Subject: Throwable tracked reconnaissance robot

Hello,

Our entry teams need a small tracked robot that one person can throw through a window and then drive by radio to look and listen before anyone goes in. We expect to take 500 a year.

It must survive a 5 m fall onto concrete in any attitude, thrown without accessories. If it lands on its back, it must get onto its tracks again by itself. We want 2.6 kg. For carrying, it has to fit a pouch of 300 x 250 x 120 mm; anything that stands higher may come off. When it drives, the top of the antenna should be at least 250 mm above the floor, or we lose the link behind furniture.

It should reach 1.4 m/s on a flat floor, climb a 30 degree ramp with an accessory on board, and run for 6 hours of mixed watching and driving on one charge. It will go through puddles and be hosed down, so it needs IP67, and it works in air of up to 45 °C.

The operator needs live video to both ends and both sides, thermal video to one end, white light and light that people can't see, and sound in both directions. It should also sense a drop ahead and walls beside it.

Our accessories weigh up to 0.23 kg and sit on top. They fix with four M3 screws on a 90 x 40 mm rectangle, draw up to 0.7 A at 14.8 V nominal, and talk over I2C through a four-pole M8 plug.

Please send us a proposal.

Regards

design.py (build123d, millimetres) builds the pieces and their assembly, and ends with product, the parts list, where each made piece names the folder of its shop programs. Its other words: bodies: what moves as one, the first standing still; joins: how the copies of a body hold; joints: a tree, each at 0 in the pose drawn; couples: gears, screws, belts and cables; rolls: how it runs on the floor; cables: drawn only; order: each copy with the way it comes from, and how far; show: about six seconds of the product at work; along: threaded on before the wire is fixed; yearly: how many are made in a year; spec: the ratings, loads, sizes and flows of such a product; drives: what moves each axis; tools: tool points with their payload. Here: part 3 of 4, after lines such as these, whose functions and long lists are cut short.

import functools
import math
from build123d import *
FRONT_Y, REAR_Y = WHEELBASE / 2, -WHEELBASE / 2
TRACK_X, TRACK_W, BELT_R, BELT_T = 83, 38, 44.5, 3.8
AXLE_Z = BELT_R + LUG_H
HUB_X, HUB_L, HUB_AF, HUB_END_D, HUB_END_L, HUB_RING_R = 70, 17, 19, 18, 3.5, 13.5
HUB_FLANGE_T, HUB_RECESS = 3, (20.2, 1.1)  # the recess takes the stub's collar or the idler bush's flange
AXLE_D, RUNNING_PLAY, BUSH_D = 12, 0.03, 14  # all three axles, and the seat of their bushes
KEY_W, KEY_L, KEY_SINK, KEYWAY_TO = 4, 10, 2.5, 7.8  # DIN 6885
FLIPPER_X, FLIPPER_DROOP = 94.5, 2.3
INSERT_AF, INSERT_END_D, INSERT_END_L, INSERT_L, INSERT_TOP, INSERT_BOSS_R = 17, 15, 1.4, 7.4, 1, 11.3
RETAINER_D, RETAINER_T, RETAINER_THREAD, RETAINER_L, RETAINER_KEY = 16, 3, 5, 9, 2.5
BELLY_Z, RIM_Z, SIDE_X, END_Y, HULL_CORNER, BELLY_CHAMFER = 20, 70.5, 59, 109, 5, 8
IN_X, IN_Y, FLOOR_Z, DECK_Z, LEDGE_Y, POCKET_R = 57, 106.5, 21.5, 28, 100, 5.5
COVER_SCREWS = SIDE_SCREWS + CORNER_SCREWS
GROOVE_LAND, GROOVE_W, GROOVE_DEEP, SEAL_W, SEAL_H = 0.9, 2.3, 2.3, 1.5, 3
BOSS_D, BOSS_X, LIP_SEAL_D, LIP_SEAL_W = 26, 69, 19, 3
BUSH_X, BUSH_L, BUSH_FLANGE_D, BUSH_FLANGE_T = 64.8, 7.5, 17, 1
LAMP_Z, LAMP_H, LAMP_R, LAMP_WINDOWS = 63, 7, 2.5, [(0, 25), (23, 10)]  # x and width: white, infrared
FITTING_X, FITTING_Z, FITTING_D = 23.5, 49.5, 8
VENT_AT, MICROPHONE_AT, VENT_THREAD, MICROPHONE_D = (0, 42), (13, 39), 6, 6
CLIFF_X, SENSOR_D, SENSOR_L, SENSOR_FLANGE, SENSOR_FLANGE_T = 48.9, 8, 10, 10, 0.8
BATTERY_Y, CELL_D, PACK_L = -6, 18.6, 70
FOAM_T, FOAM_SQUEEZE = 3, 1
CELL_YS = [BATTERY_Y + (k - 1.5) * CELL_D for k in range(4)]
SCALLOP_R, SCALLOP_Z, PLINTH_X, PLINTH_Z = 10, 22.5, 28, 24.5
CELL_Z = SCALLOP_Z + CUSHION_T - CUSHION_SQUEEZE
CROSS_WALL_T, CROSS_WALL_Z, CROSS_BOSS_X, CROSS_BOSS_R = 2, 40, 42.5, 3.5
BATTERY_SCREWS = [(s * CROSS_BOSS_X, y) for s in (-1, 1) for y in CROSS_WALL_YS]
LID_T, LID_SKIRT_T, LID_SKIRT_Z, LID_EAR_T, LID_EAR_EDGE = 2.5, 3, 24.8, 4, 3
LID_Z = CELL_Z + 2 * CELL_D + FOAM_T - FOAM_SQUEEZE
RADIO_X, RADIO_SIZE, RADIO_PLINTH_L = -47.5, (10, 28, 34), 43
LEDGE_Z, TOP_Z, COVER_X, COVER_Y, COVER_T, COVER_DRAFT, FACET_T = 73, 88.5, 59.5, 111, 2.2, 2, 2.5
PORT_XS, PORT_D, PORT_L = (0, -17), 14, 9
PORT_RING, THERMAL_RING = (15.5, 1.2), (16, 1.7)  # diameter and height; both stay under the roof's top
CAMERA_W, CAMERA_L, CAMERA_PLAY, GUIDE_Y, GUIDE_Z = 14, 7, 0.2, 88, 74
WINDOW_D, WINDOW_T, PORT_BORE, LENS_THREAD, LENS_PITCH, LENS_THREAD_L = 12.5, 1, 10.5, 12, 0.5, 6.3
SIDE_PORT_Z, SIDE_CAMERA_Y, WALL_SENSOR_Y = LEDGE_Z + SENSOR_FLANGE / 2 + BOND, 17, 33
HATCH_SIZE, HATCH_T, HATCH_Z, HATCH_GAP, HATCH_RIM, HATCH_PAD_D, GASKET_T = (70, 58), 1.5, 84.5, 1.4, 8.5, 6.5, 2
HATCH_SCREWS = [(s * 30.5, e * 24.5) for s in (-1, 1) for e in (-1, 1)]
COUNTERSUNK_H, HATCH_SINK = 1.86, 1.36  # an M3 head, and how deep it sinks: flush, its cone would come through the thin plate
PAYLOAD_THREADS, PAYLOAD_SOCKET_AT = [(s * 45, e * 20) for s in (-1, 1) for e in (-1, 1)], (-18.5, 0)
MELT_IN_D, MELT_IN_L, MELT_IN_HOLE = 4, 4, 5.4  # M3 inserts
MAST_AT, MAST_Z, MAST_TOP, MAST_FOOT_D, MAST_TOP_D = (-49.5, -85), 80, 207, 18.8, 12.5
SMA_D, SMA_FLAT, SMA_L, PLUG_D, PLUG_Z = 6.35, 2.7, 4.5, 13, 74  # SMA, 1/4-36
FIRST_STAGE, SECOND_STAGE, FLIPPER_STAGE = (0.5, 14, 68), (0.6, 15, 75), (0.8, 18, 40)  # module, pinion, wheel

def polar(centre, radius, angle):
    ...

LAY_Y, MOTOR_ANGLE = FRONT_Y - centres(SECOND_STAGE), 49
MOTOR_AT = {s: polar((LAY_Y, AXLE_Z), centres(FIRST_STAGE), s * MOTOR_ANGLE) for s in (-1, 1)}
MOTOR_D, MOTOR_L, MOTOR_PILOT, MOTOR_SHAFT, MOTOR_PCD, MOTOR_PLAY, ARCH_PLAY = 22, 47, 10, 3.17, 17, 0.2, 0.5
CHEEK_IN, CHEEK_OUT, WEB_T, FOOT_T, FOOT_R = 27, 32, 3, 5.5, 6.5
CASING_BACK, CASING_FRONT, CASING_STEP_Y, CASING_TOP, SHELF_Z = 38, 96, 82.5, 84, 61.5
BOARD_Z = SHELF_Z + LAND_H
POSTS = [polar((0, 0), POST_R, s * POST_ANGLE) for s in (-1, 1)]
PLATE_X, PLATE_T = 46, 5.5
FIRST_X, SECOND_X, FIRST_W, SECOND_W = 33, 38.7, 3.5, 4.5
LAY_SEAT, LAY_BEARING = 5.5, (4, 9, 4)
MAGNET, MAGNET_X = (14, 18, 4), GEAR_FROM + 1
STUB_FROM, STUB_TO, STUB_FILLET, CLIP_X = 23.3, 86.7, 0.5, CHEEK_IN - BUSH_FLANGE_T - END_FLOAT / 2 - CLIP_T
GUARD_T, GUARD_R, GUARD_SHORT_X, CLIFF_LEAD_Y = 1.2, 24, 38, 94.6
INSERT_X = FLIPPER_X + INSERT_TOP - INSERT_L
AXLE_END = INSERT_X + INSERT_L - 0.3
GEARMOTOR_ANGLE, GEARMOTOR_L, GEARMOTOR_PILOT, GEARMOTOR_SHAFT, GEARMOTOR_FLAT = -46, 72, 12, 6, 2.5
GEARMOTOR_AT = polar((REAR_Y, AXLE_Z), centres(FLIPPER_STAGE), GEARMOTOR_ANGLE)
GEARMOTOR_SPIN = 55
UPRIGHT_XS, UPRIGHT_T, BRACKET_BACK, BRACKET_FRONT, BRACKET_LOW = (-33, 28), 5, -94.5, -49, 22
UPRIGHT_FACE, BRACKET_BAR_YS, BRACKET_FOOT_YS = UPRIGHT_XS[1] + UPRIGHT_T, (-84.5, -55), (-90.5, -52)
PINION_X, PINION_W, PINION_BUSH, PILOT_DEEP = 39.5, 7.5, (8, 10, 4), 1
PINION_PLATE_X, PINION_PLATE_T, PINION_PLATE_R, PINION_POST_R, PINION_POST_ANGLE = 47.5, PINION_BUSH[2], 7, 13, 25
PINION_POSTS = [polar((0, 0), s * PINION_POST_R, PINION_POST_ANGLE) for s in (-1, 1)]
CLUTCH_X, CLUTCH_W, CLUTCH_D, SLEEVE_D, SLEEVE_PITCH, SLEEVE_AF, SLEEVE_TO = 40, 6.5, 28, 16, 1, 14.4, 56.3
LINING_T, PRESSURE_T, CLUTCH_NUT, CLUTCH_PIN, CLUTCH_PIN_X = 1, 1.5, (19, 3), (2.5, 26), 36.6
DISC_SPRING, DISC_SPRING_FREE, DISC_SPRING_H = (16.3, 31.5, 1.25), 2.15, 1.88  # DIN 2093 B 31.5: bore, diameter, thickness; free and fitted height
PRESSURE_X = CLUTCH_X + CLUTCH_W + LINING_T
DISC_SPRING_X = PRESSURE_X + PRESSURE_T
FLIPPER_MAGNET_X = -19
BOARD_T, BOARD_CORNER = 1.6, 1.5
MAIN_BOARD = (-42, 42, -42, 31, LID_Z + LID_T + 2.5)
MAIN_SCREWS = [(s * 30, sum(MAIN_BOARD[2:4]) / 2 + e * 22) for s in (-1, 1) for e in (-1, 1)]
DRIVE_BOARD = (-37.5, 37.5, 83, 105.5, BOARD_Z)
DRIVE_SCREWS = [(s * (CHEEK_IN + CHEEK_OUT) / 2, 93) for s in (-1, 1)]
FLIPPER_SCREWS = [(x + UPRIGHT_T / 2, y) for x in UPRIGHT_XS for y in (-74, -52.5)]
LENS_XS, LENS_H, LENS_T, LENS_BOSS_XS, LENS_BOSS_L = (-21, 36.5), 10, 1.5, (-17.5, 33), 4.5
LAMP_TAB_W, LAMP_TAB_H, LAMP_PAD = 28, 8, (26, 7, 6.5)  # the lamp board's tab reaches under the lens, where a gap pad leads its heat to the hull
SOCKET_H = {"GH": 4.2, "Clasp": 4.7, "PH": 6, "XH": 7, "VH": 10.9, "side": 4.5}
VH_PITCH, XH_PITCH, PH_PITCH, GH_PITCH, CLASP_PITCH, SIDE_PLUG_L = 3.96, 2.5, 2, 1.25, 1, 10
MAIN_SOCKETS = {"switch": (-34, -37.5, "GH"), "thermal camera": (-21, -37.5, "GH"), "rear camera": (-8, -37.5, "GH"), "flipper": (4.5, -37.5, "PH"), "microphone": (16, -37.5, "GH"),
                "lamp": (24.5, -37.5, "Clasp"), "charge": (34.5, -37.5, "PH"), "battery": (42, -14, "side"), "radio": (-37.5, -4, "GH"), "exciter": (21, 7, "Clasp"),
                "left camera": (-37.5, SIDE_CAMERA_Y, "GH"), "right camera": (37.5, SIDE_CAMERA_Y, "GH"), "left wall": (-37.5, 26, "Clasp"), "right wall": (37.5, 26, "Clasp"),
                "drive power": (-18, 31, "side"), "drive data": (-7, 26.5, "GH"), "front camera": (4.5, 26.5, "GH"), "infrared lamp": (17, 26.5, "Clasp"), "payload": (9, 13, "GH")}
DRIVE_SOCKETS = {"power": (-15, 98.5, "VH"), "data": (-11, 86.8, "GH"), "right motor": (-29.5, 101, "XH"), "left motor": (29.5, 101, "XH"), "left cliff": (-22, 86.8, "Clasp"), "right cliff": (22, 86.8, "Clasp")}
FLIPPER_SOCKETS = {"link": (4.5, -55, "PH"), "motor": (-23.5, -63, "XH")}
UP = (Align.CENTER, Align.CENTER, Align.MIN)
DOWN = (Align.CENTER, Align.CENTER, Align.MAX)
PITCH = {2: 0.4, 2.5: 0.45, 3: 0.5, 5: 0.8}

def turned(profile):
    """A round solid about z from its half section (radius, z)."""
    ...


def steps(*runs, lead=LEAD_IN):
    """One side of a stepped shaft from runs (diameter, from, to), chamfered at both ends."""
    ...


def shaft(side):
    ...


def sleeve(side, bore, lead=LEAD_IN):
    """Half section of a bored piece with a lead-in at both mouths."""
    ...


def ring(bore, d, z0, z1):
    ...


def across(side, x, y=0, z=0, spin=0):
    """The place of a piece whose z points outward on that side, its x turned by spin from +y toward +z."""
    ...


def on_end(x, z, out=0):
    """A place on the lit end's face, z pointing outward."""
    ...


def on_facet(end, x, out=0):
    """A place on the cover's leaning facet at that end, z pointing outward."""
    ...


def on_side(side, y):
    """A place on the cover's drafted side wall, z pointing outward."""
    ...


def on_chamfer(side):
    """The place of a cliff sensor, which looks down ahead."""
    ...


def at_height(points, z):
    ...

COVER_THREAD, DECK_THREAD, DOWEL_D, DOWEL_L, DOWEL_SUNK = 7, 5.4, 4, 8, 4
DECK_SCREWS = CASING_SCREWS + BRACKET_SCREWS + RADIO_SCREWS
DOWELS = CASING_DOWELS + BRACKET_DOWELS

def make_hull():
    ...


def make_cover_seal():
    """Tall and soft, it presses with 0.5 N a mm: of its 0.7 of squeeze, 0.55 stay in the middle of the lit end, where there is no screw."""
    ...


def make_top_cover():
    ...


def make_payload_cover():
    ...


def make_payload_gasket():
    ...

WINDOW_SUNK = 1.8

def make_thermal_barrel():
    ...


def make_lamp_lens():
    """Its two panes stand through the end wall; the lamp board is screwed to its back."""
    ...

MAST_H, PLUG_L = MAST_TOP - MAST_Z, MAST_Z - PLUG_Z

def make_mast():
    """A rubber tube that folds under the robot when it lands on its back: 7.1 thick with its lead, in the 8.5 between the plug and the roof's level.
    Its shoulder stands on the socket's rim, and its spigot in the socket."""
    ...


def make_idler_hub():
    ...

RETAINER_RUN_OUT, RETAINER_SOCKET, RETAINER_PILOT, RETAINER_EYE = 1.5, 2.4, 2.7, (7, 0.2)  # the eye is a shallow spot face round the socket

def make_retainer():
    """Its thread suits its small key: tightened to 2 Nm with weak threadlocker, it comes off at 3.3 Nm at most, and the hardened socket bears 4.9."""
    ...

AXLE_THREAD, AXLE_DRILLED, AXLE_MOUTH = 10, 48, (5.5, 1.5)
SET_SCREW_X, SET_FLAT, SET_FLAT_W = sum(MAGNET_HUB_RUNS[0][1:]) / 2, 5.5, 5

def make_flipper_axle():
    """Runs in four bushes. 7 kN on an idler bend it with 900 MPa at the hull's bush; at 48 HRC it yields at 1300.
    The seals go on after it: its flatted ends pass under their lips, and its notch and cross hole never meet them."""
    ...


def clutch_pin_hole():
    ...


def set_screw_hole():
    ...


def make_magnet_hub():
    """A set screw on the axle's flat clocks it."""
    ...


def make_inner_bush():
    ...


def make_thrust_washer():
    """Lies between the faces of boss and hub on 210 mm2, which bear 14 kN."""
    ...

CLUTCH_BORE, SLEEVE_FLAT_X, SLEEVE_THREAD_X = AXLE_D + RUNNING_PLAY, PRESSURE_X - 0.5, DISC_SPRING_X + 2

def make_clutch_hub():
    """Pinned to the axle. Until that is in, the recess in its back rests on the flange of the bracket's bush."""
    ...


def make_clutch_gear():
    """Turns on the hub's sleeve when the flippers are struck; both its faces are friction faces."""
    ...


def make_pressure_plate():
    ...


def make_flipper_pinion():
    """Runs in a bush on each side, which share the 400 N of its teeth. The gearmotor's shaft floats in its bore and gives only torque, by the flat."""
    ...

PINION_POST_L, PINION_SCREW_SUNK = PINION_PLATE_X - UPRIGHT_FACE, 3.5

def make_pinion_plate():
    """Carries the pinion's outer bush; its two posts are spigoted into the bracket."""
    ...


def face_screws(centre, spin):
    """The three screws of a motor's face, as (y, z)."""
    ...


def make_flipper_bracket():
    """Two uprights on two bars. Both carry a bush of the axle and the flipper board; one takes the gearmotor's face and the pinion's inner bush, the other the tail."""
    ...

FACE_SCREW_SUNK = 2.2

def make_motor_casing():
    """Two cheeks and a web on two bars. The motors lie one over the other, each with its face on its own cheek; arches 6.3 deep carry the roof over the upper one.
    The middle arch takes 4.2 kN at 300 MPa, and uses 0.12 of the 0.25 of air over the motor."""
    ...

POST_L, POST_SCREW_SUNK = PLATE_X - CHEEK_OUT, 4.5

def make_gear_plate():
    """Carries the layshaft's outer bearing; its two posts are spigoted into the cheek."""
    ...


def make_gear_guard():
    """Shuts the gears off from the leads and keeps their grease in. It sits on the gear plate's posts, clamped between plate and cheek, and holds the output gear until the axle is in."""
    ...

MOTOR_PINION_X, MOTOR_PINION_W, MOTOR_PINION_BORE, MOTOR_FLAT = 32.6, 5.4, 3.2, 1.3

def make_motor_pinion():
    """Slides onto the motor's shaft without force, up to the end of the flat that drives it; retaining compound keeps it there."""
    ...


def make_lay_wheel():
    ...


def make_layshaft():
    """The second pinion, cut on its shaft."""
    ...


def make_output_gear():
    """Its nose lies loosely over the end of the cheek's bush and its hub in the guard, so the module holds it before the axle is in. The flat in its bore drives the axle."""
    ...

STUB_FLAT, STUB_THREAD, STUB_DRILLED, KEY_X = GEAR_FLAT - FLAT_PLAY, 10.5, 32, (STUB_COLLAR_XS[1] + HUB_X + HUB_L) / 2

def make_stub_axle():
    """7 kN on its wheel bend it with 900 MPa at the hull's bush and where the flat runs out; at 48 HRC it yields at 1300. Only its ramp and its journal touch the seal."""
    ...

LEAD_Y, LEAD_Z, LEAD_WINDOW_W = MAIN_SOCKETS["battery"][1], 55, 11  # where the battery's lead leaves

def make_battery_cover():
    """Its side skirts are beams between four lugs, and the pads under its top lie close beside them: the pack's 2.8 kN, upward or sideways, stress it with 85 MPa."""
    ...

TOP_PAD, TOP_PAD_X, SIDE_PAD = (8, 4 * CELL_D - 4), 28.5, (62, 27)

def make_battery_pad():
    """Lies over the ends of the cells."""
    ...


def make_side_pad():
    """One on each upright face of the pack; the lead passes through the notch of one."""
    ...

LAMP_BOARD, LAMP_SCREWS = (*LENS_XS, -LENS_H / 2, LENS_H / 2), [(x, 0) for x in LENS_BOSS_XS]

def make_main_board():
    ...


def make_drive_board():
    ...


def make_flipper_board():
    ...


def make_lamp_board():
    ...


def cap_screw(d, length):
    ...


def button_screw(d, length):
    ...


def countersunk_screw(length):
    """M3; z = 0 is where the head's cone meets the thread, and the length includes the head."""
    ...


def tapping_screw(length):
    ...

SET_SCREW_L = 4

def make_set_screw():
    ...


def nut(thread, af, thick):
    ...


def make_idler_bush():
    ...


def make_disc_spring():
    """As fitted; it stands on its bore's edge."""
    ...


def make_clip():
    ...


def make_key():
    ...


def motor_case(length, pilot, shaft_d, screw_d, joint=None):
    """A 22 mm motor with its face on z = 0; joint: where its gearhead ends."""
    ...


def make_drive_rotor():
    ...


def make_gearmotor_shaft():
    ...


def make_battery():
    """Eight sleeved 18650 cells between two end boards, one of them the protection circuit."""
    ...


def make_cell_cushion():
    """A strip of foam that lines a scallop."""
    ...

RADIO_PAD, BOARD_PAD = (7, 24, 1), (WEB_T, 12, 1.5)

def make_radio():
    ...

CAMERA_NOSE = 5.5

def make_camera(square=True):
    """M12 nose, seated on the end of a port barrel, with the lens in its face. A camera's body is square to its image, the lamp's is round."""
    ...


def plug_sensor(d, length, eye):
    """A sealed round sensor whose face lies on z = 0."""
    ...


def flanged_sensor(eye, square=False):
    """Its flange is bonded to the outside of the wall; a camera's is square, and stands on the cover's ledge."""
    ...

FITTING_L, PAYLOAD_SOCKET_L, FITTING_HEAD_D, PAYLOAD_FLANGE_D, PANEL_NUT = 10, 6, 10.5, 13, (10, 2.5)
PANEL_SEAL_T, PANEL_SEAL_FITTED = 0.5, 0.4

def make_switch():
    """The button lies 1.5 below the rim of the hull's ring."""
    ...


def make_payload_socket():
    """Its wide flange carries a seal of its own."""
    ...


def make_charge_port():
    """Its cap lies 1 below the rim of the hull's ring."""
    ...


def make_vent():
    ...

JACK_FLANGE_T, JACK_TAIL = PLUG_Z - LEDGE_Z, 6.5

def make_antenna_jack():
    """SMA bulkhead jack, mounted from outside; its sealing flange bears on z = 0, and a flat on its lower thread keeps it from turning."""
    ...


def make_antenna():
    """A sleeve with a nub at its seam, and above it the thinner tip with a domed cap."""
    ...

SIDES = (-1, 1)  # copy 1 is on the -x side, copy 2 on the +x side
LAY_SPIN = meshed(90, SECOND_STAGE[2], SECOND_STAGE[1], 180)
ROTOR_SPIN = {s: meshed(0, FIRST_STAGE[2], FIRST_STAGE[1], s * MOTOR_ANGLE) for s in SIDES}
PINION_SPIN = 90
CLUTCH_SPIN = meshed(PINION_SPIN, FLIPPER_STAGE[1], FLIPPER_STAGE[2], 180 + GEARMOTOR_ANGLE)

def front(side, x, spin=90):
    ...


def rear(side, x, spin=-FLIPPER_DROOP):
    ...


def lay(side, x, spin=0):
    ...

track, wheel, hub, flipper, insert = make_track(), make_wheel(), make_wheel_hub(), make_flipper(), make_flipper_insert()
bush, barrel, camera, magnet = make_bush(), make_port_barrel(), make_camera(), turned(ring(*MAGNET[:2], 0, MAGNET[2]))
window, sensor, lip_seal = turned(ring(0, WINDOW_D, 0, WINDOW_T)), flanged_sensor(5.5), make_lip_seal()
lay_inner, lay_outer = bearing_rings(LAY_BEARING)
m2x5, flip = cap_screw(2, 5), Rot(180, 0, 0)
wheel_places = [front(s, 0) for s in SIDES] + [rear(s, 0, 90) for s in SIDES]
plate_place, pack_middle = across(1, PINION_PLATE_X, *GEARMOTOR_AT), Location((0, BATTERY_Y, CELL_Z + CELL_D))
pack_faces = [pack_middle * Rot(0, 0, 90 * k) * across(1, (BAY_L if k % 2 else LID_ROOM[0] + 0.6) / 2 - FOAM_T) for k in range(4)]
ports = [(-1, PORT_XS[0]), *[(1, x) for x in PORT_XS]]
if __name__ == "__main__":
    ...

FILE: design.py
    panels = [*[(on_end(s * FITTING_X, FITTING_Z), END_Y - IN_Y) for s in SIDES], (Location((*PAYLOAD_SOCKET_AT, HATCH_Z + HATCH_GAP + HATCH_T)), HATCH_T)]
    lens_place = on_end(0, LAMP_Z, IN_Y - END_Y)
    lamp_place = lens_place * Pos(0, 0, -LENS_T - LENS_BOSS_L - BOARD_T)
    each = lambda places, part: [place * part for place in places]

    assembly = Compound(children=[
        Location() * make_hull(),  # Hull-1
        Location((0, 0, RIM_Z - GROOVE_DEEP)) * make_cover_seal(),  # Cover seal-1
        Location() * make_top_cover(),  # Top cover-1
        *each(at_height(COVER_SCREWS, LEDGE_Z), button_screw(3, 8)),  # Cover screw
        *each(at_height(HATCH_SCREWS, HATCH_Z + HATCH_GAP) + at_height(PAYLOAD_THREADS, TOP_Z), turned(ring(3, MELT_IN_D, -MELT_IN_L, 0))),  # Threaded insert
        Location((0, 0, HATCH_Z)) * make_payload_gasket(),  # Payload gasket-1
        Location((0, 0, HATCH_Z + HATCH_GAP)) * make_payload_cover(),  # Payload cover-1
        *each(at_height(HATCH_SCREWS, HATCH_Z + HATCH_GAP + HATCH_T - HATCH_SINK), countersunk_screw(6)),  # Payload screw
        Location((0, 0, HATCH_Z + HATCH_GAP)) * turned(shaft(steps((21, -7, -2), (16, -2, 0)))),  # Exciter-1
        Location((*PAYLOAD_SOCKET_AT, HATCH_Z + HATCH_GAP + HATCH_T)) * make_payload_socket(),  # Payload socket-1
        *each([on_facet(*port) for port in ports], barrel),  # Port barrel
        *each([on_facet(*port, PORT_RING[1] - WINDOW_SUNK) for port in ports], window),  # Glass window
        on_facet(-1, PORT_XS[1]) * make_thermal_barrel(),  # Thermal barrel-1
        on_facet(-1, PORT_XS[1], THERMAL_RING[1] - WINDOW_SUNK) * window,  # Germanium window-1
        *each([on_facet(e, PORT_XS[0], -PORT_L) for e in SIDES], camera),  # End camera
        on_facet(-1, PORT_XS[1], -PORT_L) * camera,  # Thermal camera-1
        on_facet(1, PORT_XS[1], -PORT_L) * make_camera(square=False),  # Infrared lamp-1
        *each([on_side(s, SIDE_CAMERA_Y) for s in SIDES], flanged_sensor(4, square=True)),  # Side camera
        *each([on_side(s, WALL_SENSOR_Y) for s in SIDES], sensor),  # Wall sensor
        *each([on_chamfer(s) for s in SIDES], sensor),  # Cliff sensor
        Location((*MAST_AT, LEDGE_Z)) * make_antenna_jack(),  # Antenna jack-1
        Location((*MAST_AT, RIM_Z - 2)) * nut(SMA_D, 8, 2),  # Jack nut-1
        Location((*MAST_AT, PLUG_Z)) * turned([(SMA_D / 2, 0), (PLUG_D / 2, 0), (PLUG_D / 2, PLUG_L), (0, PLUG_L), (0, SMA_L), (SMA_D / 2, SMA_L)]),  # Mast plug-1
        Location((*MAST_AT, MAST_Z)) * make_mast(),  # Mast-1
        Location((*MAST_AT, MAST_TOP)) * make_antenna(),  # Antenna-1

        lens_place * make_lamp_lens(),  # Lamp lens-1
        lamp_place * make_lamp_board(),  # Lamp board-1
        lens_place * Pos(0, -(LENS_H + LAMP_TAB_H) / 2) * Box(*LAMP_PAD, align=DOWN),  # Lamp pad-1
        *each([lamp_place * Pos(x, y) * flip for x, y in LAMP_SCREWS], tapping_screw(6.5)),  # Lamp screw
        on_end(-FITTING_X, FITTING_Z) * make_switch(),  # Power switch-1
        on_end(FITTING_X, FITTING_Z) * make_charge_port(),  # Charge port-1
        *each([place for place, _ in panels[:2]], turned(ring(FITTING_D, FITTING_HEAD_D, 0, PANEL_SEAL_T))),  # Panel seal
        *each([place * Pos(0, 0, -wall - PANEL_NUT[1]) for place, wall in panels], nut(FITTING_D, *PANEL_NUT)),  # Panel nut
        on_end(*VENT_AT) * make_vent(),  # Vent-1
        on_end(*MICROPHONE_AT) * plug_sensor(MICROPHONE_D, 5, 2),  # Microphone-1

        *each([Location((0, y, SCALLOP_Z)) for y in CELL_YS], make_cell_cushion()),  # Cell cushion

        Location((0, BATTERY_Y, CELL_Z)) * make_battery(),  # Battery-1
        *each(pack_faces, make_side_pad()),  # Side pad
        *each([Location((s * TOP_PAD_X, BATTERY_Y, LID_Z - FOAM_T)) for s in SIDES], make_battery_pad()),  # Battery pad
        Location() * make_battery_cover(),  # Battery cover-1
        *each(at_height(BATTERY_SCREWS, CROSS_WALL_Z + LID_EAR_T), cap_screw(3, 10)),  # Battery screw
        Location((RADIO_X, BATTERY_Y, DECK_Z)) * Box(*RADIO_PAD, align=UP),  # Thermal pad-1
        Location((RADIO_X, BATTERY_Y, DECK_Z)) * make_radio(),  # Radio-1
        *each(at_height(DECK_SCREWS, DECK_Z + FOOT_T), cap_screw(3, 10)),  # Deck screw
        *each(at_height(DOWELS, DECK_Z - DOWEL_SUNK), turned(shaft(steps((DOWEL_D, 0, DOWEL_L))))),  # Dowel
        Location((0, 0, MAIN_BOARD[4])) * make_main_board(),  # Main board-1
        *each(at_height(MAIN_SCREWS, MAIN_BOARD[4] + BOARD_T), tapping_screw(6.5)),  # Main board screw
        Location((0, (DRIVE_BOARD[2] + CASING_FRONT) / 2, SHELF_Z)) * Box(*BOARD_PAD, align=UP),  # Board pad-1
        Location((0, 0, BOARD_Z)) * make_drive_board(),  # Drive board-1
        Location((0, 0, BOARD_Z)) * make_flipper_board(),  # Flipper board-1
        *each(at_height(DRIVE_SCREWS + FLIPPER_SCREWS, BOARD_Z + BOARD_T), m2x5),  # Board screw

        Location() * make_motor_casing(),  # Motor casing-1
        *each([across(s, CHEEK_IN, *MOTOR_AT[s], s * MOTOR_ANGLE) for s in SIDES], motor_case(MOTOR_L, MOTOR_PILOT, MOTOR_SHAFT, 2)),  # Drive motor
        *each([across(s, CHEEK_IN, *MOTOR_AT[s], ROTOR_SPIN[s]) for s in SIDES], make_drive_rotor()),  # Drive rotor
        *each([across(s, CHEEK_OUT - FACE_SCREW_SUNK, y, z) for s in SIDES for y, z in face_screws(MOTOR_AT[s], s * MOTOR_ANGLE)], m2x5),  # Motor screw
        *each([across(s, MOTOR_PINION_X, *MOTOR_AT[s], ROTOR_SPIN[s]) for s in SIDES], make_motor_pinion()),  # Motor pinion
        *each([lay(s, FIRST_X) for s in SIDES], make_lay_wheel()),  # Lay wheel
        *each([lay(s, 0, LAY_SPIN) for s in SIDES], make_layshaft()),  # Layshaft
        *each([lay(s, x) for s in SIDES for x in (CHEEK_OUT - LAY_BEARING[2], PLATE_X)], lay_inner),  # Lay bearing inner
        *each([lay(s, x) for s in SIDES for x in (CHEEK_OUT - LAY_BEARING[2], PLATE_X)], lay_outer),  # Lay bearing outer
        *each([lay(s, PLATE_X) for s in SIDES], make_gear_plate()),  # Gear plate
        *each([lay(s, 0) for s in SIDES], make_gear_guard()),  # Gear guard
        *each([*[lay(s, PLATE_X + PLATE_T - POST_SCREW_SUNK) * Pos(x, y) for s in SIDES for x, y in POSTS], *[plate_place * Pos(x, y, PINION_PLATE_T - PINION_SCREW_SUNK) for x, y in PINION_POSTS]], cap_screw(2.5, 20)),  # Plate screw
        *each([front(s, 0) for s in SIDES], make_output_gear()),  # Output gear
        *each([front(s, MAGNET_X) for s in SIDES], magnet),  # Encoder magnet
        *each([front(s, 0) for s in SIDES], make_stub_axle()),  # Stub axle
        *each([front(s, CLIP_X, 60) for s in SIDES], make_clip()),  # Axle clip
        *each([front(s, BOSS_X - LIP_SEAL_W) for s in SIDES], lip_seal),  # Drive seal
        *each([front(s, KEY_X) * Pos(AXLE_D / 2 - KEY_SINK, 0) for s in SIDES], make_key()),  # Key
        *each([place * Pos(0, 0, HUB_X) for place in wheel_places[:2]], hub),  # Wheel hub
        *each([place * Pos(0, 0, HUB_X) for place in wheel_places[2:]], make_idler_hub()),  # Idler hub
        *each([place * Pos(0, 0, TRACK_X) for place in wheel_places], wheel),  # Wheel
        *each([front(s, HUB_X + HUB_L) for s in SIDES], turned(ring(5.3, 15, 0, 1.2))),  # Hub washer
        *each([front(s, HUB_X + HUB_L + 1.2) for s in SIDES], button_screw(5, 10)),  # Hub screw
        *each([across(1, s * TRACK_X, 0, AXLE_Z) for s in SIDES], track),  # Track

        Location() * make_flipper_bracket(),  # Flipper bracket-1
        across(1, UPRIGHT_XS[1], *GEARMOTOR_AT, GEARMOTOR_SPIN) * motor_case(GEARMOTOR_L, GEARMOTOR_PILOT, GEARMOTOR_SHAFT, 2.5, 38),  # Flipper gearmotor-1
        across(1, UPRIGHT_XS[1], *GEARMOTOR_AT, PINION_SPIN) * make_gearmotor_shaft(),  # Gearmotor shaft-1
        *each([across(1, UPRIGHT_FACE, y, z) for y, z in face_screws(GEARMOTOR_AT, GEARMOTOR_SPIN)], cap_screw(2.5, 8)),  # Gearmotor screw
        across(1, PINION_X, *GEARMOTOR_AT, PINION_SPIN) * make_flipper_pinion(),  # Flipper pinion-1
        *each([across(1, x, *GEARMOTOR_AT) for x in (UPRIGHT_FACE - PINION_BUSH[2], PINION_PLATE_X)], turned(ring(*PINION_BUSH[:2], 0, PINION_BUSH[2]))),  # Pinion bush
        plate_place * make_pinion_plate(),  # Pinion plate-1
        rear(1, CLUTCH_X, CLUTCH_SPIN) * make_clutch_gear(),  # Clutch gear-1
        rear(1, 0) * make_clutch_hub(),  # Clutch hub-1
        *each([rear(1, x) for x in (CLUTCH_X - LINING_T, CLUTCH_X + CLUTCH_W)], turned(ring(SLEEVE_D + 0.2, CLUTCH_D, 0, LINING_T))),  # Clutch lining
        rear(1, PRESSURE_X) * make_pressure_plate(),  # Pressure plate-1
        *each([rear(1, DISC_SPRING_X), rear(1, DISC_SPRING_X + 2 * DISC_SPRING_H) * flip], make_disc_spring()),  # Disc spring
        rear(1, DISC_SPRING_X + 2 * DISC_SPRING_H) * nut(SLEEVE_D, *CLUTCH_NUT),  # Clutch nut-1
        rear(1, 0) * clutch_pin_hole() * turned(sleeve(steps((CLUTCH_PIN[0], -CLUTCH_PIN[1] / 2, CLUTCH_PIN[1] / 2), lead=0.2), 1.5, 0.05)),  # Clutch pin-1
        rear(1, 0) * make_flipper_axle(),  # Flipper axle-1
        rear(1, 0) * make_magnet_hub(),  # Magnet hub-1
        rear(1, FLIPPER_MAGNET_X) * magnet,  # Angle magnet-1
        rear(1, 0) * set_screw_hole() * Pos(0, 0, SET_FLAT + SET_SCREW_L) * make_set_screw(),  # Set screw-1
        *each([*[place(s, BUSH_X) for place in (rear, front) for s in SIDES], *[rear(s, UPRIGHT_FACE) for s in SIDES]], bush),  # Bush
        *each([front(s, CHEEK_IN) * flip for s in SIDES], make_inner_bush()),  # Inner bush
        *each([place for s in SIDES for place in (rear(s, HUB_X + HUB_RECESS[1]) * flip, rear(s, HUB_X + HUB_L))], make_idler_bush()),  # Idler bush
        *each([rear(s, BOSS_X - LIP_SEAL_W) for s in SIDES], lip_seal),  # Flipper seal
        *each([place(s, BOSS_X + 0.05) for place in (rear, front) for s in SIDES], make_thrust_washer()),  # Thrust washer
        *each([rear(s, INSERT_X) for s in SIDES], insert),  # Flipper insert
        *each([rear(s, FLIPPER_X) for s in SIDES], flipper),  # Flipper
        *each([rear(s, INSERT_X + INSERT_L) for s in SIDES], make_retainer()),  # Retainer
    ])


# ---------------------------------------------------------------- product

def made(name, material, finish, **more):
    return {name: {"folder": name.lower().replace(" ", "_"), "material": material, "finish": finish, **more}}


def bought(name, sold_as, finish=None, grams=None, material=None, **more):
    given = {"bought": sold_as, "finish": finish, "grams": grams, "material": material, **more}
    return {name: {key: value for key, value in given.items() if value}}


def thread(male, d, pitch, start, end, at=(0, 0)):
    return {"male": male, "d": d, "pitch": pitch, "from": [*at, start], "to": [*at, end]}


def copies(name, *numbers):
    return [f"{name}-{k}" for k in numbers]


def upto(name, count, first=1):
    return copies(name, *range(first, count + 1))


def put(names, way, travel=40):
    return {"put": [names] if isinstance(names, str) else names, "from": list(way), "travel": travel}


def group(name, first, *then):
    return {"group": name, "steps": [{"put": [first]}, *then]}


def outward(place):
    return tuple(round(v, 4) for v in Plane(place).z_dir)


ALLOY, BLACK_ANODISED, BLACK = "aluminium 7075-T6", "black anodised", "#161718 plastic"
GEAR_STEEL, SHAFT_STEEL = "case-hardening steel 16MnCr5", "stainless steel 420"
LENS_MOUNT = [thread(True, LENS_THREAD, LENS_PITCH, 0, CAMERA_NOSE)]
LENS_SOCKET = [thread(False, LENS_THREAD, LENS_PITCH, -PORT_L, LENS_THREAD_L - PORT_L)]
PANEL_THREAD = [thread(True, FITTING_D, 0.75, 0, -FITTING_L)]
DRIVE_MOTOR = "brushed DC motor 22 x 47, 14.8 V 20 W, 22 mNm at 8700 rpm, with flatted shaft and thermistor"
GEARMOTOR = "brushed DC gear motor 22 x 72, 14.8 V 12 W, 231:1, 2.2 Nm, 3.3 Nm intermittent, with thermistor"
LIP_SEAL = "double-lip rotary shaft seal 12x19x3"

PIECES = {
    **made("Hull", ALLOY, BLACK_ANODISED),
    **made("Cover seal", "silicone", "black rubber"),  # a soft grade, 30 Shore A
    **made("Top cover", "PA6-GF30", "#2b2d30 plastic"),
    **made("Payload gasket", "foam", "black rubber"),  # closed-cell silicone foam
    **made("Payload cover", "aluminium 5052-H32", BLACK_ANODISED),
    **made("Port barrel", "aluminium 6061-T6", BLACK_ANODISED, threads=LENS_SOCKET),
    **made("Thermal barrel", "aluminium 6061-T6", BLACK_ANODISED, threads=LENS_SOCKET),
    **made("Lamp lens", "PC", "clear"),
    **made("Mast", "rubber EPDM", "black rubber"),
    **made("Battery cover", "PA6-GF30 V0", "dark grey plastic"),
    **made("Battery pad", "foam", "grey foam"),  # dense microcellular foam, like the side pads
    **made("Side pad", "foam", "grey foam"),
    **made("Main board", "FR4", "green plastic"),
    **made("Drive board", "FR4", "green plastic"),
    **made("Flipper board", "FR4", "green plastic"),
    **made("Lamp board", "FR4", "white plastic"),  # with white and 940 nm LEDs
    **made("Motor casing", ALLOY, "aluminium"),
    **made("Gear plate", "aluminium 6061-T6", "aluminium"),
    **made("Gear guard", "PA6", "dark grey plastic"),
    **made("Motor pinion", GEAR_STEEL, "steel"),
    **made("Lay wheel", GEAR_STEEL, "steel"),
    **made("Layshaft", GEAR_STEEL, "steel"),
    **made("Output gear", GEAR_STEEL, "steel"),
    **made("Stub axle", SHAFT_STEEL, "stainless steel"),
    **made("Wheel hub", "aluminium 6061-T6", BLACK_ANODISED),
    **made("Idler hub", "aluminium 6061-T6", BLACK_ANODISED),
    **made("Wheel", "TPU", BLACK),  # a hard grade, 74 Shore D, 560 MPa and giving at about 40 MPa in a blow
    **made("Track", "TPU", "black rubber"),  # a stretch-fit belt of 85 Shore A and 20 MPa; moulded as a round ring, here in its fitted shape
    **made("Flipper bracket", ALLOY, "aluminium"),
    **made("Flipper pinion", "alloy steel 42CrMo4", "steel"),
    **made("Pinion plate", "aluminium 6061-T6", "aluminium"),
    **made("Magnet hub", "aluminium 6061-T6", "aluminium"),
    **made("Clutch gear", "brass C360", "brass"),
    **made("Clutch hub", ALLOY, "aluminium", threads=[thread(True, SLEEVE_D, SLEEVE_PITCH, SLEEVE_THREAD_X, SLEEVE_TO)]),
    **made("Pressure plate", "stainless steel 304", "stainless steel"),
    **made("Flipper axle", SHAFT_STEEL, "stainless steel", threads=[thread(False, RETAINER_THREAD, PITCH[RETAINER_THREAD], s * (AXLE_END - AXLE_MOUTH[1]), s * (AXLE_END - AXLE_THREAD)) for s in SIDES]),
    **made("Bush", "phosphor bronze", "bronze"),
    **made("Inner bush", "phosphor bronze", "bronze"),
    **made("Thrust washer", "acetal (POM)", BLACK),
    **made("Flipper insert", SHAFT_STEEL, "stainless steel"),
    **made("Flipper", "PA6", "#3a3a38 plastic"),
    **made("Retainer", SHAFT_STEEL, "stainless steel", threads=[thread(True, RETAINER_THREAD, PITCH[RETAINER_THREAD], -RETAINER_RUN_OUT, -RETAINER_L)]),

    **bought("Battery", "lithium-ion pack 4S2P of 18650 cells, 14.8 V 5.6 Ah, with protection board and thermistor", "blue plastic", 385),
    **bought("Drive motor", DRIVE_MOTOR, "steel", 78, threads=[thread(False, 2, 0.4, 0, -4.5, at) for at in face_screws((0, 0), 0)]),
    **bought("Drive rotor", DRIVE_MOTOR, "steel", 2),
    **bought("Flipper gearmotor", GEARMOTOR, "steel", 117, threads=[thread(False, 2.5, 0.45, 0, -4.5, at) for at in face_screws((0, 0), 0)]),
    **bought("Gearmotor shaft", GEARMOTOR, "steel", 8),
    **bought("Radio", "encrypted video and data radio module with composite and SPI video inputs, shielded, 5 V 3 W", "aluminium", 28),
    **bought("Thermal pad", "self-adhesive thermal gap pad 7 x 24 x 1", "grey rubber", material="silicone"),
    **bought("Board pad", "self-adhesive insulating thermal gap pad 3 x 12 x 1.5", "grey rubber", material="silicone"),
    **bought("Lamp pad", "self-adhesive soft insulating thermal gap pad 26 x 7 x 6.5, 3 W/mK", "grey rubber", material="silicone"),
    **bought("Cell cushion", "self-adhesive strip of dense microcellular foam", "grey foam", material="foam"),
    **bought("End camera", "low-light camera module without infrared filter, with M12 wide-angle lens, 120 by 90 degrees, composite video, 5 V 0.4 W", BLACK, 4, threads=LENS_MOUNT),
    **bought("Thermal camera", "long-wave infrared camera core 160 x 120 with M12 nose, 95 by 71 degrees, SPI video, 3.3 V 0.2 W", BLACK, 4, threads=LENS_MOUNT),
    **bought("Infrared lamp", "940 nm wide-angle LED illuminator with M12 nose, 5 V 0.5 W", BLACK, 3, threads=LENS_MOUNT),
    **bought("Side camera", "sealed miniature camera 10 x 10 with square flange, 5 V 0.3 W", BLACK, 1.5),
    **bought("Wall sensor", "sealed flanged infrared range sensor 10 x 10, 3.3 V", BLACK, 1),
    **bought("Cliff sensor", "sealed flanged infrared range sensor 10 x 10, 3.3 V", BLACK, 1),
    **bought("Glass window", "coated glass window 12.5 x 1", "clear", material="glass"),
    **bought("Germanium window", "coated germanium window 12.5 x 1", "#22262e plastic", 0.7),
    **bought("Exciter", "audio exciter 21 mm, 8 ohm 1 W", BLACK, 9),
    **bought("Microphone", "waterproof electret microphone 6 x 5", BLACK, 0.5),
    **bought("Vent", "screw-in membrane vent M6 x 0.75, IP67", BLACK, 0.5, threads=[thread(True, VENT_THREAD, 0.75, 0, -4)]),
    **bought("Power switch", "sealed latching push switch M8, IP67, 24 V 0.5 A", BLACK, 4, threads=PANEL_THREAD),
    **bought("Charge port", "sealed charge socket M8 with cap, IP67, 24 V 2 A", "blackened steel", 5, threads=PANEL_THREAD),
    **bought("Payload socket", "sealed four-pole socket M8 with flush cap, IP67, 24 V 2 A", "blackened steel", 3, threads=[thread(True, FITTING_D, 0.75, 0, -PAYLOAD_SOCKET_L)]),
    **bought("Panel seal", "flat sealing washer 8 x 10.5 x 0.5", "black rubber", material="rubber NBR"),
    **bought("Panel nut", "panel nut M8 x 0.75, 10 across flats", "brass", threads=[thread(False, FITTING_D, 0.75, 0, PANEL_NUT[1])]),
    **bought("Antenna jack", "sealed front-mount SMA bulkhead jack", "brass", 5, threads=[thread(True, SMA_D, 0.706, JACK_FLANGE_T, JACK_FLANGE_T + SMA_L), thread(True, SMA_D, 0.706, 0, -JACK_TAIL)]),
    **bought("Jack nut", "SMA panel nut 1/4-36", "brass", threads=[thread(False, SMA_D, 0.706, 0, 2)]),
    **bought("Mast plug", "low SMA antenna base, 13 across, with potted lead", "blackened steel", 6, threads=[thread(False, SMA_D, 0.706, 0, SMA_L)]),
    **bought("Antenna", "sheathed dipole antenna 10 x 78", "#242624 plastic", 9),
    **bought("Encoder magnet", "ring magnet 18 x 14 x 4, 12 poles round its rim", "nickel", 3),
    **bought("Angle magnet", "bonded NdFeB ring magnet 18 x 14 x 4, Br 0.65 T, epoxy coated, diametrically magnetised", BLACK, 2.4),  # a sintered ring is too strong for its sensor
    **bought("Lay bearing inner", "BEARING 684"),
    **bought("Lay bearing outer", "BEARING 684"),
    **bought("Idler bush", "dry-running flanged bush 12x14x7 of fibre-filled PEEK, 150 MPa static", "dark grey plastic", 0.6),
    **bought("Pinion bush", "oil-filled sintered bronze bush 8x10x4", "bronze", material="sintered bronze"),
    **bought("Drive seal", LIP_SEAL, "black rubber", material="rubber NBR"),
    **bought("Flipper seal", LIP_SEAL, "black rubber", material="rubber NBR"),
    **bought("Axle clip", "DIN6799 7", flexible=True),
    **bought("Key", "parallel key DIN 6885 A 4x4x10", "stainless steel", material="stainless steel 304"),
    **bought("Hub washer", "large washer DIN 9021 M5, stainless", "blackened steel", material="stainless steel 304"),
    **bought("Dowel", "hardened dowel pin ISO 8734 A 4 m6 x 8", "steel", material="bearing steel 100Cr6"),
    **bought("Threaded insert", "INSERT M3x4"),
    **bought("Cover screw", "ISO7380 M3x8", "stainless steel"),
    **bought("Payload screw", "countersunk socket screw ISO 10642 M3 x 6, stainless", "stainless steel", material="stainless steel 304", threads=[thread(True, 3, PITCH[3], 0, COUNTERSUNK_H - 6)]),
    **bought("Hub screw", "ISO7380 M5x10", "stainless steel"),
    **bought("Battery screw", "ISO4762 M3x10"),
    **bought("Deck screw", "ISO4762 M3x10"),  # class 12.9
    **bought("Clutch lining", "friction washer 16 x 28 x 1, organic, dry", "dark brown plastic", material="phenolic laminate"),
    **bought("Disc spring", f"disc spring DIN 2093 B 31.5 x 16.3 x 1.25, free height {DISC_SPRING_FREE}", "blackened steel", material="spring steel"),
    **bought("Clutch nut", "thin nut M16 x 1, 19 across flats", "brass", threads=[thread(False, SLEEVE_D, SLEEVE_PITCH, 0, CLUTCH_NUT[1])]),
    **bought("Clutch pin", "spring pin ISO 8752 2.5 x 26", "blackened steel", material="spring steel"),
    **bought("Plate screw", "ISO4762 M2.5x20"),
    **bought("Gearmotor screw", "ISO4762 M2.5x8"),
    **bought("Motor screw", "ISO4762 M2x5"),
    **bought("Board screw", "ISO4762 M2x5"),
    **bought("Set screw", "ISO4026 M3x4"),
    **bought("Main board screw", "TAPPING 2.2x6.5"),
    **bought("Lamp screw", "TAPPING 2.2x6.5"),
}

X, Y, Z, BACK, BELOW = (1, 0, 0), (0, 1, 0), (0, 0, 1), (0, -1, 0), (0, 0, -1)
BODIES, JOINS, JOINTS, COUPLES, DRIVES = {"hull": ["Hull-1"]}, [], [], [], []
HULL_STEPS, MODULE_STEPS, AXLE_STEPS, SENSOR_STEPS, OUTSIDE_STEPS = [], [], [], [], []


def hinge(name, moves, y, z, x=0, **more):
    return {"name": name, "type": "hinge", "on": "hull", "moves": moves, "at": [x, y, z], "axis": list(X), **more}


for n, s, side in ((1, -1, "left"), (2, 1, "right")):
    one = lambda name, k=n: f"{name}-{k}"
    out, inward, idler = (s, 0, 0), (-s, 0, 0), n + 2
    near, far = 2 * n - 1, 2 * n
    BODIES[f"{side} drive wheel"] = [one(name) for name in ("Stub axle", "Output gear", "Encoder magnet", "Axle clip", "Key", "Wheel hub", "Wheel", "Hub washer", "Hub screw")]
    BODIES[f"{side} layshaft"] = [one("Layshaft"), one("Lay wheel"), *copies("Lay bearing inner", near, far)]
    BODIES[f"{side} rotor"] = [one("Drive rotor"), one("Motor pinion")]
    BODIES[f"{side} idler wheel"] = [one("Idler hub"), one("Wheel", idler), *copies("Idler bush", near, far)]
    JOINTS += [hinge(f"{side} drive", f"{side} drive wheel", FRONT_Y, AXLE_Z, s * BUSH_X), hinge(f"{side} lay", f"{side} layshaft", LAY_Y, AXLE_Z, s * SECOND_X),
               hinge(f"{side} motor", f"{side} rotor", *MOTOR_AT[s], s * CHEEK_IN), hinge(f"{side} idler", f"{side} idler wheel", REAR_Y, AXLE_Z, s * TRACK_X)]
    COUPLES += [{"follows": f"{side} lay", "drive": f"{side} drive", "ratio": -SECOND_STAGE[2] / SECOND_STAGE[1], "between": [one("Layshaft"), one("Output gear")]},
                {"follows": f"{side} motor", "drive": f"{side} lay", "ratio": -FIRST_STAGE[2] / FIRST_STAGE[1], "between": [one("Motor pinion"), one("Lay wheel")]},
                {"follows": f"{side} idler", "drive": f"{side} drive", "between": [one("Wheel", idler), one("Wheel")], "belt": one("Track")}]
    # 22 mNm x 24.3 x 0.9, and 41 mNm at the bridge's limit of 2.9 A; 358 rpm at 270 mm of belt a turn is 1.6 m/s
    DRIVES += [{"joint": f"{side} drive", "by": [one("Drive motor"), one("Drive rotor")], "rated": 0.48, "peak": 0.89, "speed": 2150, "brake": False}]
    JOINS += [[a, b, "press"] for a, b in (
        (one("Bush"), "Hull-1"), (one("Bush", n + 2), "Hull-1"), (one("Bush", n + 4), "Flipper bracket-1"), (one("Inner bush"), "Motor casing-1"),
        (one("Drive seal"), "Hull-1"), (one("Flipper seal"), "Hull-1"),
        (one("Lay bearing outer", near), "Motor casing-1"), (one("Lay bearing outer", far), one("Gear plate")),
        (one("Lay wheel"), one("Layshaft")),
        (one("Idler bush", near), one("Idler hub")), (one("Idler bush", far), one("Idler hub")))]
    JOINS += [[one("Wheel"), one("Wheel hub"), "overmould"], [one("Wheel", idler), one("Idler hub"), "overmould"], [one("Flipper"), one("Flipper insert"), "overmould"]]
    JOINS += [[one("Encoder magnet"), one("Output gear"), "glue"], [one("Cliff sensor"), "Hull-1", "glue"], [one("Side camera"), "Top cover-1", "glue"], [one("Wall sensor"), "Top cover-1", "glue"],
              [one("Motor pinion"), one("Drive rotor"), "glue"], [one("Battery pad"), "Battery cover-1", "glue"], [one("Axle clip"), one("Stub axle"), "snap"]]

    HULL_STEPS += [put(copies("Bush", n, n + 2), out), put(one("Drive seal"), out), put(one("Cliff sensor"), outward(on_chamfer(s)), 20)]
    MODULE_STEPS += [put(one("Inner bush"), inward, 12), put([one("Lay bearing outer", near), one("Lay bearing inner", near)], out)]
    AXLE_STEPS += [group(f"{side} axle", one("Stub axle"), put(one("Thrust washer", n + 2), inward, 60)), put(f"@{side} axle", out, 70), put(one("Axle clip"), (0, *polar((0, 0), 1, 60)), 45)]
    SENSOR_STEPS += [put([one("Side camera"), one("Wall sensor")], outward(on_side(s, 0)), 20)]
    # Wheels and flippers come from the mould with hub and insert in them
    OUTSIDE_STEPS += [
        put(one("Key"), Z, 10),
        group(f"{side} wheel", one("Wheel hub"), put(one("Wheel"), out)), put(f"@{side} wheel", out), put(one("Hub washer"), out), put(one("Hub screw"), out),
        put(one("Flipper seal"), out), put(one("Thrust washer"), out),
        group(f"{side} idler", one("Idler hub"), put(one("Wheel", idler), out), put(one("Idler bush", near), inward), put(one("Idler bush", far), out)), put(f"@{side} idler", out),
        {"put": [one("Track")], "in_place": "wound"},  # an endless belt, stretched over both wheels
        group(f"{side} flipper", one("Flipper insert"), put(one("Flipper"), out)), put(f"@{side} flipper", out), put(one("Retainer"), out)]

for n, s in enumerate(SIDES, 1):
    MODULE_STEPS += [put([f"Drive motor-{n}", f"Drive rotor-{n}"], (-s, 0, 0), 80), put(upto("Motor screw", 3 * n, 3 * n - 2), (s, 0, 0)), put(f"Motor pinion-{n}", (s, 0, 0))]
for n, s in enumerate(SIDES, 1):
    out = (s, 0, 0)
    MODULE_STEPS += [
        group(f"layshaft {n}", f"Layshaft-{n}", put(f"Lay wheel-{n}", (-s, 0, 0))), put(f"@layshaft {n}", out),
        group(f"output {n}", f"Output gear-{n}", put(f"Encoder magnet-{n}", (-s, 0, 0))), put(f"@output {n}", out), put(f"Gear guard-{n}", out),
        group(f"plate {n}", f"Gear plate-{n}", put([f"Lay bearing outer-{2 * n}", f"Lay bearing inner-{2 * n}"], (-s, 0, 0))), put(f"@plate {n}", out),
        put(upto("Plate screw", 2 * n, 2 * n - 1), out)]

CLUTCH = ["Clutch hub-1", "Clutch lining-1", "Clutch gear-1", "Clutch lining-2", "Pressure plate-1", *upto("Disc spring", 2), "Clutch nut-1"]
BODIES["flippers"] = ["Flipper axle-1", *CLUTCH, "Clutch pin-1", "Magnet hub-1", "Angle magnet-1", "Set screw-1", *upto("Flipper insert", 2), *upto("Flipper", 2), *upto("Retainer", 2)]
BODIES["flipper pinion"] = ["Gearmotor shaft-1", "Flipper pinion-1"]
JOINTS += [hinge("flipper", "flippers", REAR_Y, AXLE_Z), hinge("flipper motor", "flipper pinion", *GEARMOTOR_AT, UPRIGHT_XS[1])]
COUPLES += [{"follows": "flipper motor", "drive": "flipper", "ratio": -FLIPPER_STAGE[2] / FLIPPER_STAGE[1], "between": ["Flipper pinion-1", "Clutch gear-1"]}]
# 2.2 Nm x 2.22 x 0.95, and 2.85 Nm at the bridge's limit of 1.31 A: a stall stays under the clutch's 6.3 Nm, and that under the 7 which the gearhead bears
DRIVES += [{"joint": "flipper", "by": ["Flipper gearmotor-1", "Gearmotor shaft-1"], "rated": 4.6, "peak": 6, "speed": 120, "brake": False}]

# Each camera is set between its guides first; its barrel is then screwed onto it from outside, wet with adhesive
PORT_PARTS = [(-1, "Port barrel-1", "Glass window-1", "End camera-1"), (-1, "Thermal barrel-1", "Germanium window-1", "Thermal camera-1"),
              (1, "Port barrel-2", "Glass window-2", "End camera-2"), (1, "Port barrel-3", "Glass window-3", "Infrared lamp-1")]
for end, holder, pane, unit in PORT_PARTS:
    way = outward(on_facet(end, 0))
    JOINS += [[holder, "Top cover-1", "glue"], [pane, holder, "glue"]]
    SENSOR_STEPS += [put(unit, [-v for v in way], 25), put(holder, way, 20), put(pane, way, 10)]
# The threaded inserts are knurled and melted in hot, not pressed cold
# All machine screws and the clutch's nut go in with medium threadlocker, and both retainers with weak
JOINS += [["Clutch lining-1", "Clutch hub-1", "glue"], ["Clutch lining-2", "Pressure plate-1", "glue"], ["Clutch pin-1", "Clutch hub-1", "press"], ["Clutch pin-1", "Flipper axle-1", "press"],
          ["Angle magnet-1", "Magnet hub-1", "glue"], *[[name, "Battery-1", "glue"] for name in upto("Side pad", 4)],
          ["Pinion bush-1", "Flipper bracket-1", "press"], ["Pinion bush-2", "Pinion plate-1", "press"], ["Board pad-1", "Motor casing-1", "glue"],
          *[[name, "Hull-1", "glue"] for name in upto("Cell cushion", len(CELL_YS))],
          ["Thermal pad-1", "Hull-1", "glue"], ["Lamp pad-1", "Hull-1", "glue"], ["Lamp lens-1", "Hull-1", "glue"], ["Microphone-1", "Hull-1", "glue"], ["Exciter-1", "Payload cover-1", "glue"],
          ["Mast-1", "Mast plug-1", "glue"], ["Antenna-1", "Mast-1", "glue"],
          *[[name, "Hull-1", "press"] for name in upto("Dowel", len(DOWELS))], *[[name, "Top cover-1", "press"] for name in upto("Threaded insert", 8)]]

ORDER = [
    {"put": ["Hull-1"]}, put(upto("Dowel", len(DOWELS)), Z, 60), *HULL_STEPS, put(["Vent-1", "Microphone-1"], BACK, 20), put("Lamp pad-1", Y, 15),
    group("lamp", "Lamp lens-1", put("Lamp board-1", Y), put(upto("Lamp screw", 2), Y)), {"put": ["@lamp"], "path": [[0, 10, 0], [0, 0, 30]]},
    put(upto("Panel seal", 2), BACK, 10), put(["Power switch-1", "Charge port-1"], BACK, 25), put(upto("Panel nut", 2), Y, 15),
    group("drive module", "Motor casing-1", *MODULE_STEPS), put("@drive module", Z, 70), put(upto("Deck screw", 4), Z, 60), *AXLE_STEPS,
    group("flipper drive", "Flipper bracket-1", put("Bush-5", (-1, 0, 0)), put(["Bush-6", "Pinion bush-1"], X),
          put(["Flipper gearmotor-1", "Gearmotor shaft-1"], (-1, 0, 0), 90), put(upto("Gearmotor screw", 3), X), put("Flipper pinion-1", X),
          group("clutch", CLUTCH[0], *[put(name, X) for name in CLUTCH[1:]]), put("@clutch", X),
          group("pinion plate", "Pinion plate-1", put("Pinion bush-2", X)), put("@pinion plate", X), put(upto("Plate screw", 6, 5), X)),
    put("@flipper drive", Z, 60), put(upto("Deck screw", 8, 5), Z, 60), group("magnet hub", "Magnet hub-1", put("Angle magnet-1", X)), put("@magnet hub", Z),
    put("Flipper axle-1", (-1, 0, 0), 200), put(["Set screw-1", "Clutch pin-1"], outward(rear(1, 0) * clutch_pin_hole())),
    put("Thermal pad-1", Z, 60), put("Radio-1", Z, 60), put(upto("Deck screw", 10, 9), Z, 60),
    put(upto("Cell cushion", len(CELL_YS)), Z, 60), group("pack", "Battery-1", *[put(f"Side pad-{k + 1}", outward(Rot(0, 0, 90 * k) * across(1, 0))) for k in range(4)]), put("@pack", Z, 60),
    group("battery cover", "Battery cover-1", put(upto("Battery pad", 2), BELOW)), put("@battery cover", Z, 50), put(upto("Battery screw", 4), Z, 50),
    put("Board pad-1", Z), put(["Main board-1", "Drive board-1", "Flipper board-1"], Z), put(upto("Main board screw", 4) + upto("Board screw", 6), Z),
    put("Cover seal-1", Z),
    group("top cover", "Top cover-1", put(upto("Threaded insert", 8), Z), *SENSOR_STEPS, put("Antenna jack-1", Z), put("Jack nut-1", BELOW)),
    put("@top cover", Z), put(upto("Cover screw", len(COVER_SCREWS)), Z),
    put("Payload gasket-1", Z), group("payload cover", "Payload cover-1", put("Payload socket-1", Z), put("Panel nut-3", BELOW), put("Exciter-1", BELOW)),
    put("@payload cover", Z), put(upto("Payload screw", 4), Z),
    *OUTSIDE_STEPS,
    group("mast", "Mast-1", put("Mast plug-1", BELOW), put("Antenna-1", Z)), put("@mast", Z)]


def cable(d, colour, *corners):
    """A lead along straight runs between corners, bent there at a little over three diameters."""
    points = [Vector(c) for c in corners]
    ways = [(b - a).normalized() for a, b in zip(points, points[1:])]
    stations = [(points[0], ways[0])]
    for corner, before, after in zip(points[1:], ways, ways[1:]):
        reach = 3.1 * d * math.tan(math.radians(before.get_angle(after)) / 2)
        stations += [(corner - before * reach, before), (corner + after * reach, after)]
    stations += [(points[-1], ways[-1])]
    return {"d": d, "finish": f"{colour} plastic", "through": [["hull", [round(v, 2) for v in p], [round(v, 3) for v in way]] for p, way in stations]}


def into(socket, height, board_z=MAIN_BOARD[4], aside=0, ahead=0):
    """The last two corners of a lead that comes along at that height and drops into its socket."""
    x, y, kind = socket
    return (x + aside, y + ahead, height), (x + aside, y + ahead, board_z + BOARD_T + SOCKET_H[kind])


def behind(place, *depths):
    return [tuple((place * Pos(0, 0, -depth)).position) for depth in depths]


# Rails: battery 14.8 V, 10 A fuse, through the main board's transistor, which the power switch opens to stop all drives;
#   14.8 V 6 A to the drive board on 18 AWG; through a 2 A fuse to the flipper board and a 1 A fuse to the payload socket;
#   5 V 2 A and 3.3 V 0.15 A from the main board's regulators; 16.8 V 2 A from the charge port through its own fuse and diode, on 24 AWG.
# Drive motors, on 22 AWG, and their thermistors: a 2.9 A bridge each on the drive board, which also reads both encoder magnets and the cliff sensors.
# Flipper gearmotor, on 24 AWG, and its thermistor: a bridge limited to 1.31 A on the flipper board, which reads the axle's magnet.
# The motor boards stop their bridges when the link falls silent.
# Cameras, lamps, wall sensors, microphone, exciter, payload and radio: a socket each on the main board. No lead crosses a joint.
LOW, HIGH, OVER, LOOP_XS, TAIL, BEND = 79, 81.2, 82.2, (47, 39.4), PORT_L + CAMERA_L, 5.4
FOLD_ZS, FOLD_YS, BAY_YS, BAY_Z = (68.5, 76, 83.5), (-50, -85), (52, 42), 48
POWER_Z = MAIN_BOARD[4] + BOARD_T + SOCKET_H["side"]
MOTOR_TAIL, GEARMOTOR_TAIL, RADIO_TOP = MOTOR_L - CHEEK_IN, UPRIGHT_XS[1] - GEARMOTOR_L, DECK_Z + RADIO_SIZE[2]
LAMP_PLUG_Y = -IN_Y + LENS_T + LENS_BOSS_L + BOARD_T + SOCKET_H["GH"]
CABLES = []
for colour, aside in (("red", -VH_PITCH / 2), ("black", VH_PITCH / 2)):
    x, y = MAIN_SOCKETS["battery"][:2]
    CABLES += [cable(1.8, colour, (PACK_L / 2, y + aside, LEAD_Z), (50, y + aside, LEAD_Z), (50, y + aside, POWER_Z), (x - SIDE_PLUG_L, y + aside, POWER_Z))]
    x, y = MAIN_SOCKETS["drive power"][:2]
    CABLES += [cable(1.6, colour, (x - aside, y - SIDE_PLUG_L, POWER_Z), (x - aside, 40, POWER_Z), (DRIVE_SOCKETS["power"][0] - aside, 54, HIGH), *into(DRIVE_SOCKETS["power"], HIGH, BOARD_Z, -aside))]
for colour, aside in (("red", -PH_PITCH / 2), ("black", PH_PITCH / 2)):
    CABLES += [cable(1.2, colour, *behind(on_end(FITTING_X + aside, FITTING_Z), FITTING_L, FITTING_L + 4.5), (29 + aside, -93.5, HIGH), *into(MAIN_SOCKETS["charge"], HIGH, aside=aside))]

# To each motor, and to the flipper board: two wires and a signal pair, so many pitches from the middle of their socket
for k, (colour, pin) in enumerate((("red", -1.5), ("black", -0.5), ("white", 1))):
    d, lane, spread = 1.4 if pin < 0 else 1, MOTOR_TAIL + 2 + 1.8 * k, 2.5 * (1 - k)
    (y, z), socket = MOTOR_AT[1], DRIVE_SOCKETS["right motor"]
    CABLES += [cable(d, colour, (-MOTOR_TAIL, y + spread, z), (-MOTOR_TAIL - BEND, y + spread, z), (-lane, y + spread, OVER), (-lane, CASING_STEP_Y, OVER), *into(socket, OVER, BOARD_Z, -pin * XH_PITCH))]
    (y, z), socket = MOTOR_AT[-1], DRIVE_SOCKETS["left motor"]
    CABLES += [cable(d, colour, (MOTOR_TAIL, y, z + spread), (MOTOR_TAIL + BEND, y, z + spread), (lane, 53, 44 + spread), (lane, 53, OVER), (lane, CASING_STEP_Y, OVER), *into(socket, OVER, BOARD_Z, pin * XH_PITCH))]
    d, socket = min(d, 1.2), FLIPPER_SOCKETS["motor"]
    y, z = socket[1] - pin * XH_PITCH, GEARMOTOR_AT[1]
    CABLES += [cable(d, colour, (GEARMOTOR_TAIL, y, z), (GEARMOTOR_TAIL - 4.2, y, z), (GEARMOTOR_TAIL - 4.2, y, 75.5), *into(socket, 75.5, BOARD_Z, ahead=-pin * XH_PITCH)),
               cable(d, colour, *into(MAIN_SOCKETS["flipper"], HIGH, aside=pin * PH_PITCH)[::-1], *into(FLIPPER_SOCKETS["link"], HIGH, BOARD_Z, pin * PH_PITCH))]

# Each lead from the cover has slack to lift it 100 mm: the rear ones lie folded over the flipper board, the front ones hang before the motors, the side cameras' loop along the walls,
# and the wall sensors' hang beside the battery. No slack lies near a gear
for x, fold_x, back, ahead in zip(PORT_XS, (-2.5, -17), ("rear camera", "thermal camera"), ("front camera", "infrared lamp")):
    low, middle, top = FOLD_ZS
    fold = [(FOLD_YS[1] + 1, low), (FOLD_YS[0], low), (FOLD_YS[0], middle), (FOLD_YS[1], middle), (FOLD_YS[1], top)]
    hang = [(CASING_STEP_Y - 1, HIGH), (BAY_YS[0], HIGH), (BAY_YS[0], BAY_Z), (BAY_YS[1], BAY_Z), (BAY_YS[1], HIGH)]
    CABLES += [cable(1.2, "grey", *behind(on_facet(-1, x), TAIL, TAIL + 3), *[(fold_x, y, z) for y, z in fold], *into(MAIN_SOCKETS[back], top)),
               cable(1.2, "grey", *behind(on_facet(1, x), TAIL, TAIL + 4.5), *[(MAIN_SOCKETS[ahead][0], y, z) for y, z in hang], *into(MAIN_SOCKETS[ahead], HIGH))]
for s, side in zip(SIDES, ("left", "right")):
    tail = SENSOR_L - SENSOR_FLANGE_T
    loop = [*[(s * x, -36, OVER) for x in LOOP_XS], (s * LOOP_XS[1], -4, OVER)]
    hang = [(s * 46, y, z) for y, z in ((25, SIDE_PORT_Z), (25, BAY_Z - 6), (17, BAY_Z - 6), (17, 71))]
    CABLES += [cable(1.2, "grey", *behind(on_side(s, SIDE_CAMERA_Y), tail, tail + 4.5), *loop, *into(MAIN_SOCKETS[f"{side} camera"], LOW)),
               cable(1.2, "yellow", *behind(on_side(s, WALL_SENSOR_Y), tail, tail + 4.2), *hang, (s * 43.5, 21, LOW), *into(MAIN_SOCKETS[f"{side} wall"], LOW)),
               cable(1.2, "yellow", *behind(on_chamfer(s), tail, tail + 5.5), (s * CLIFF_X, CLIFF_LEAD_Y, 77.5), *into(DRIVE_SOCKETS[f"{side} cliff"], 77.5, BOARD_Z))]
PAYLOAD_TAIL = HATCH_Z + HATCH_GAP + HATCH_T - PAYLOAD_SOCKET_L
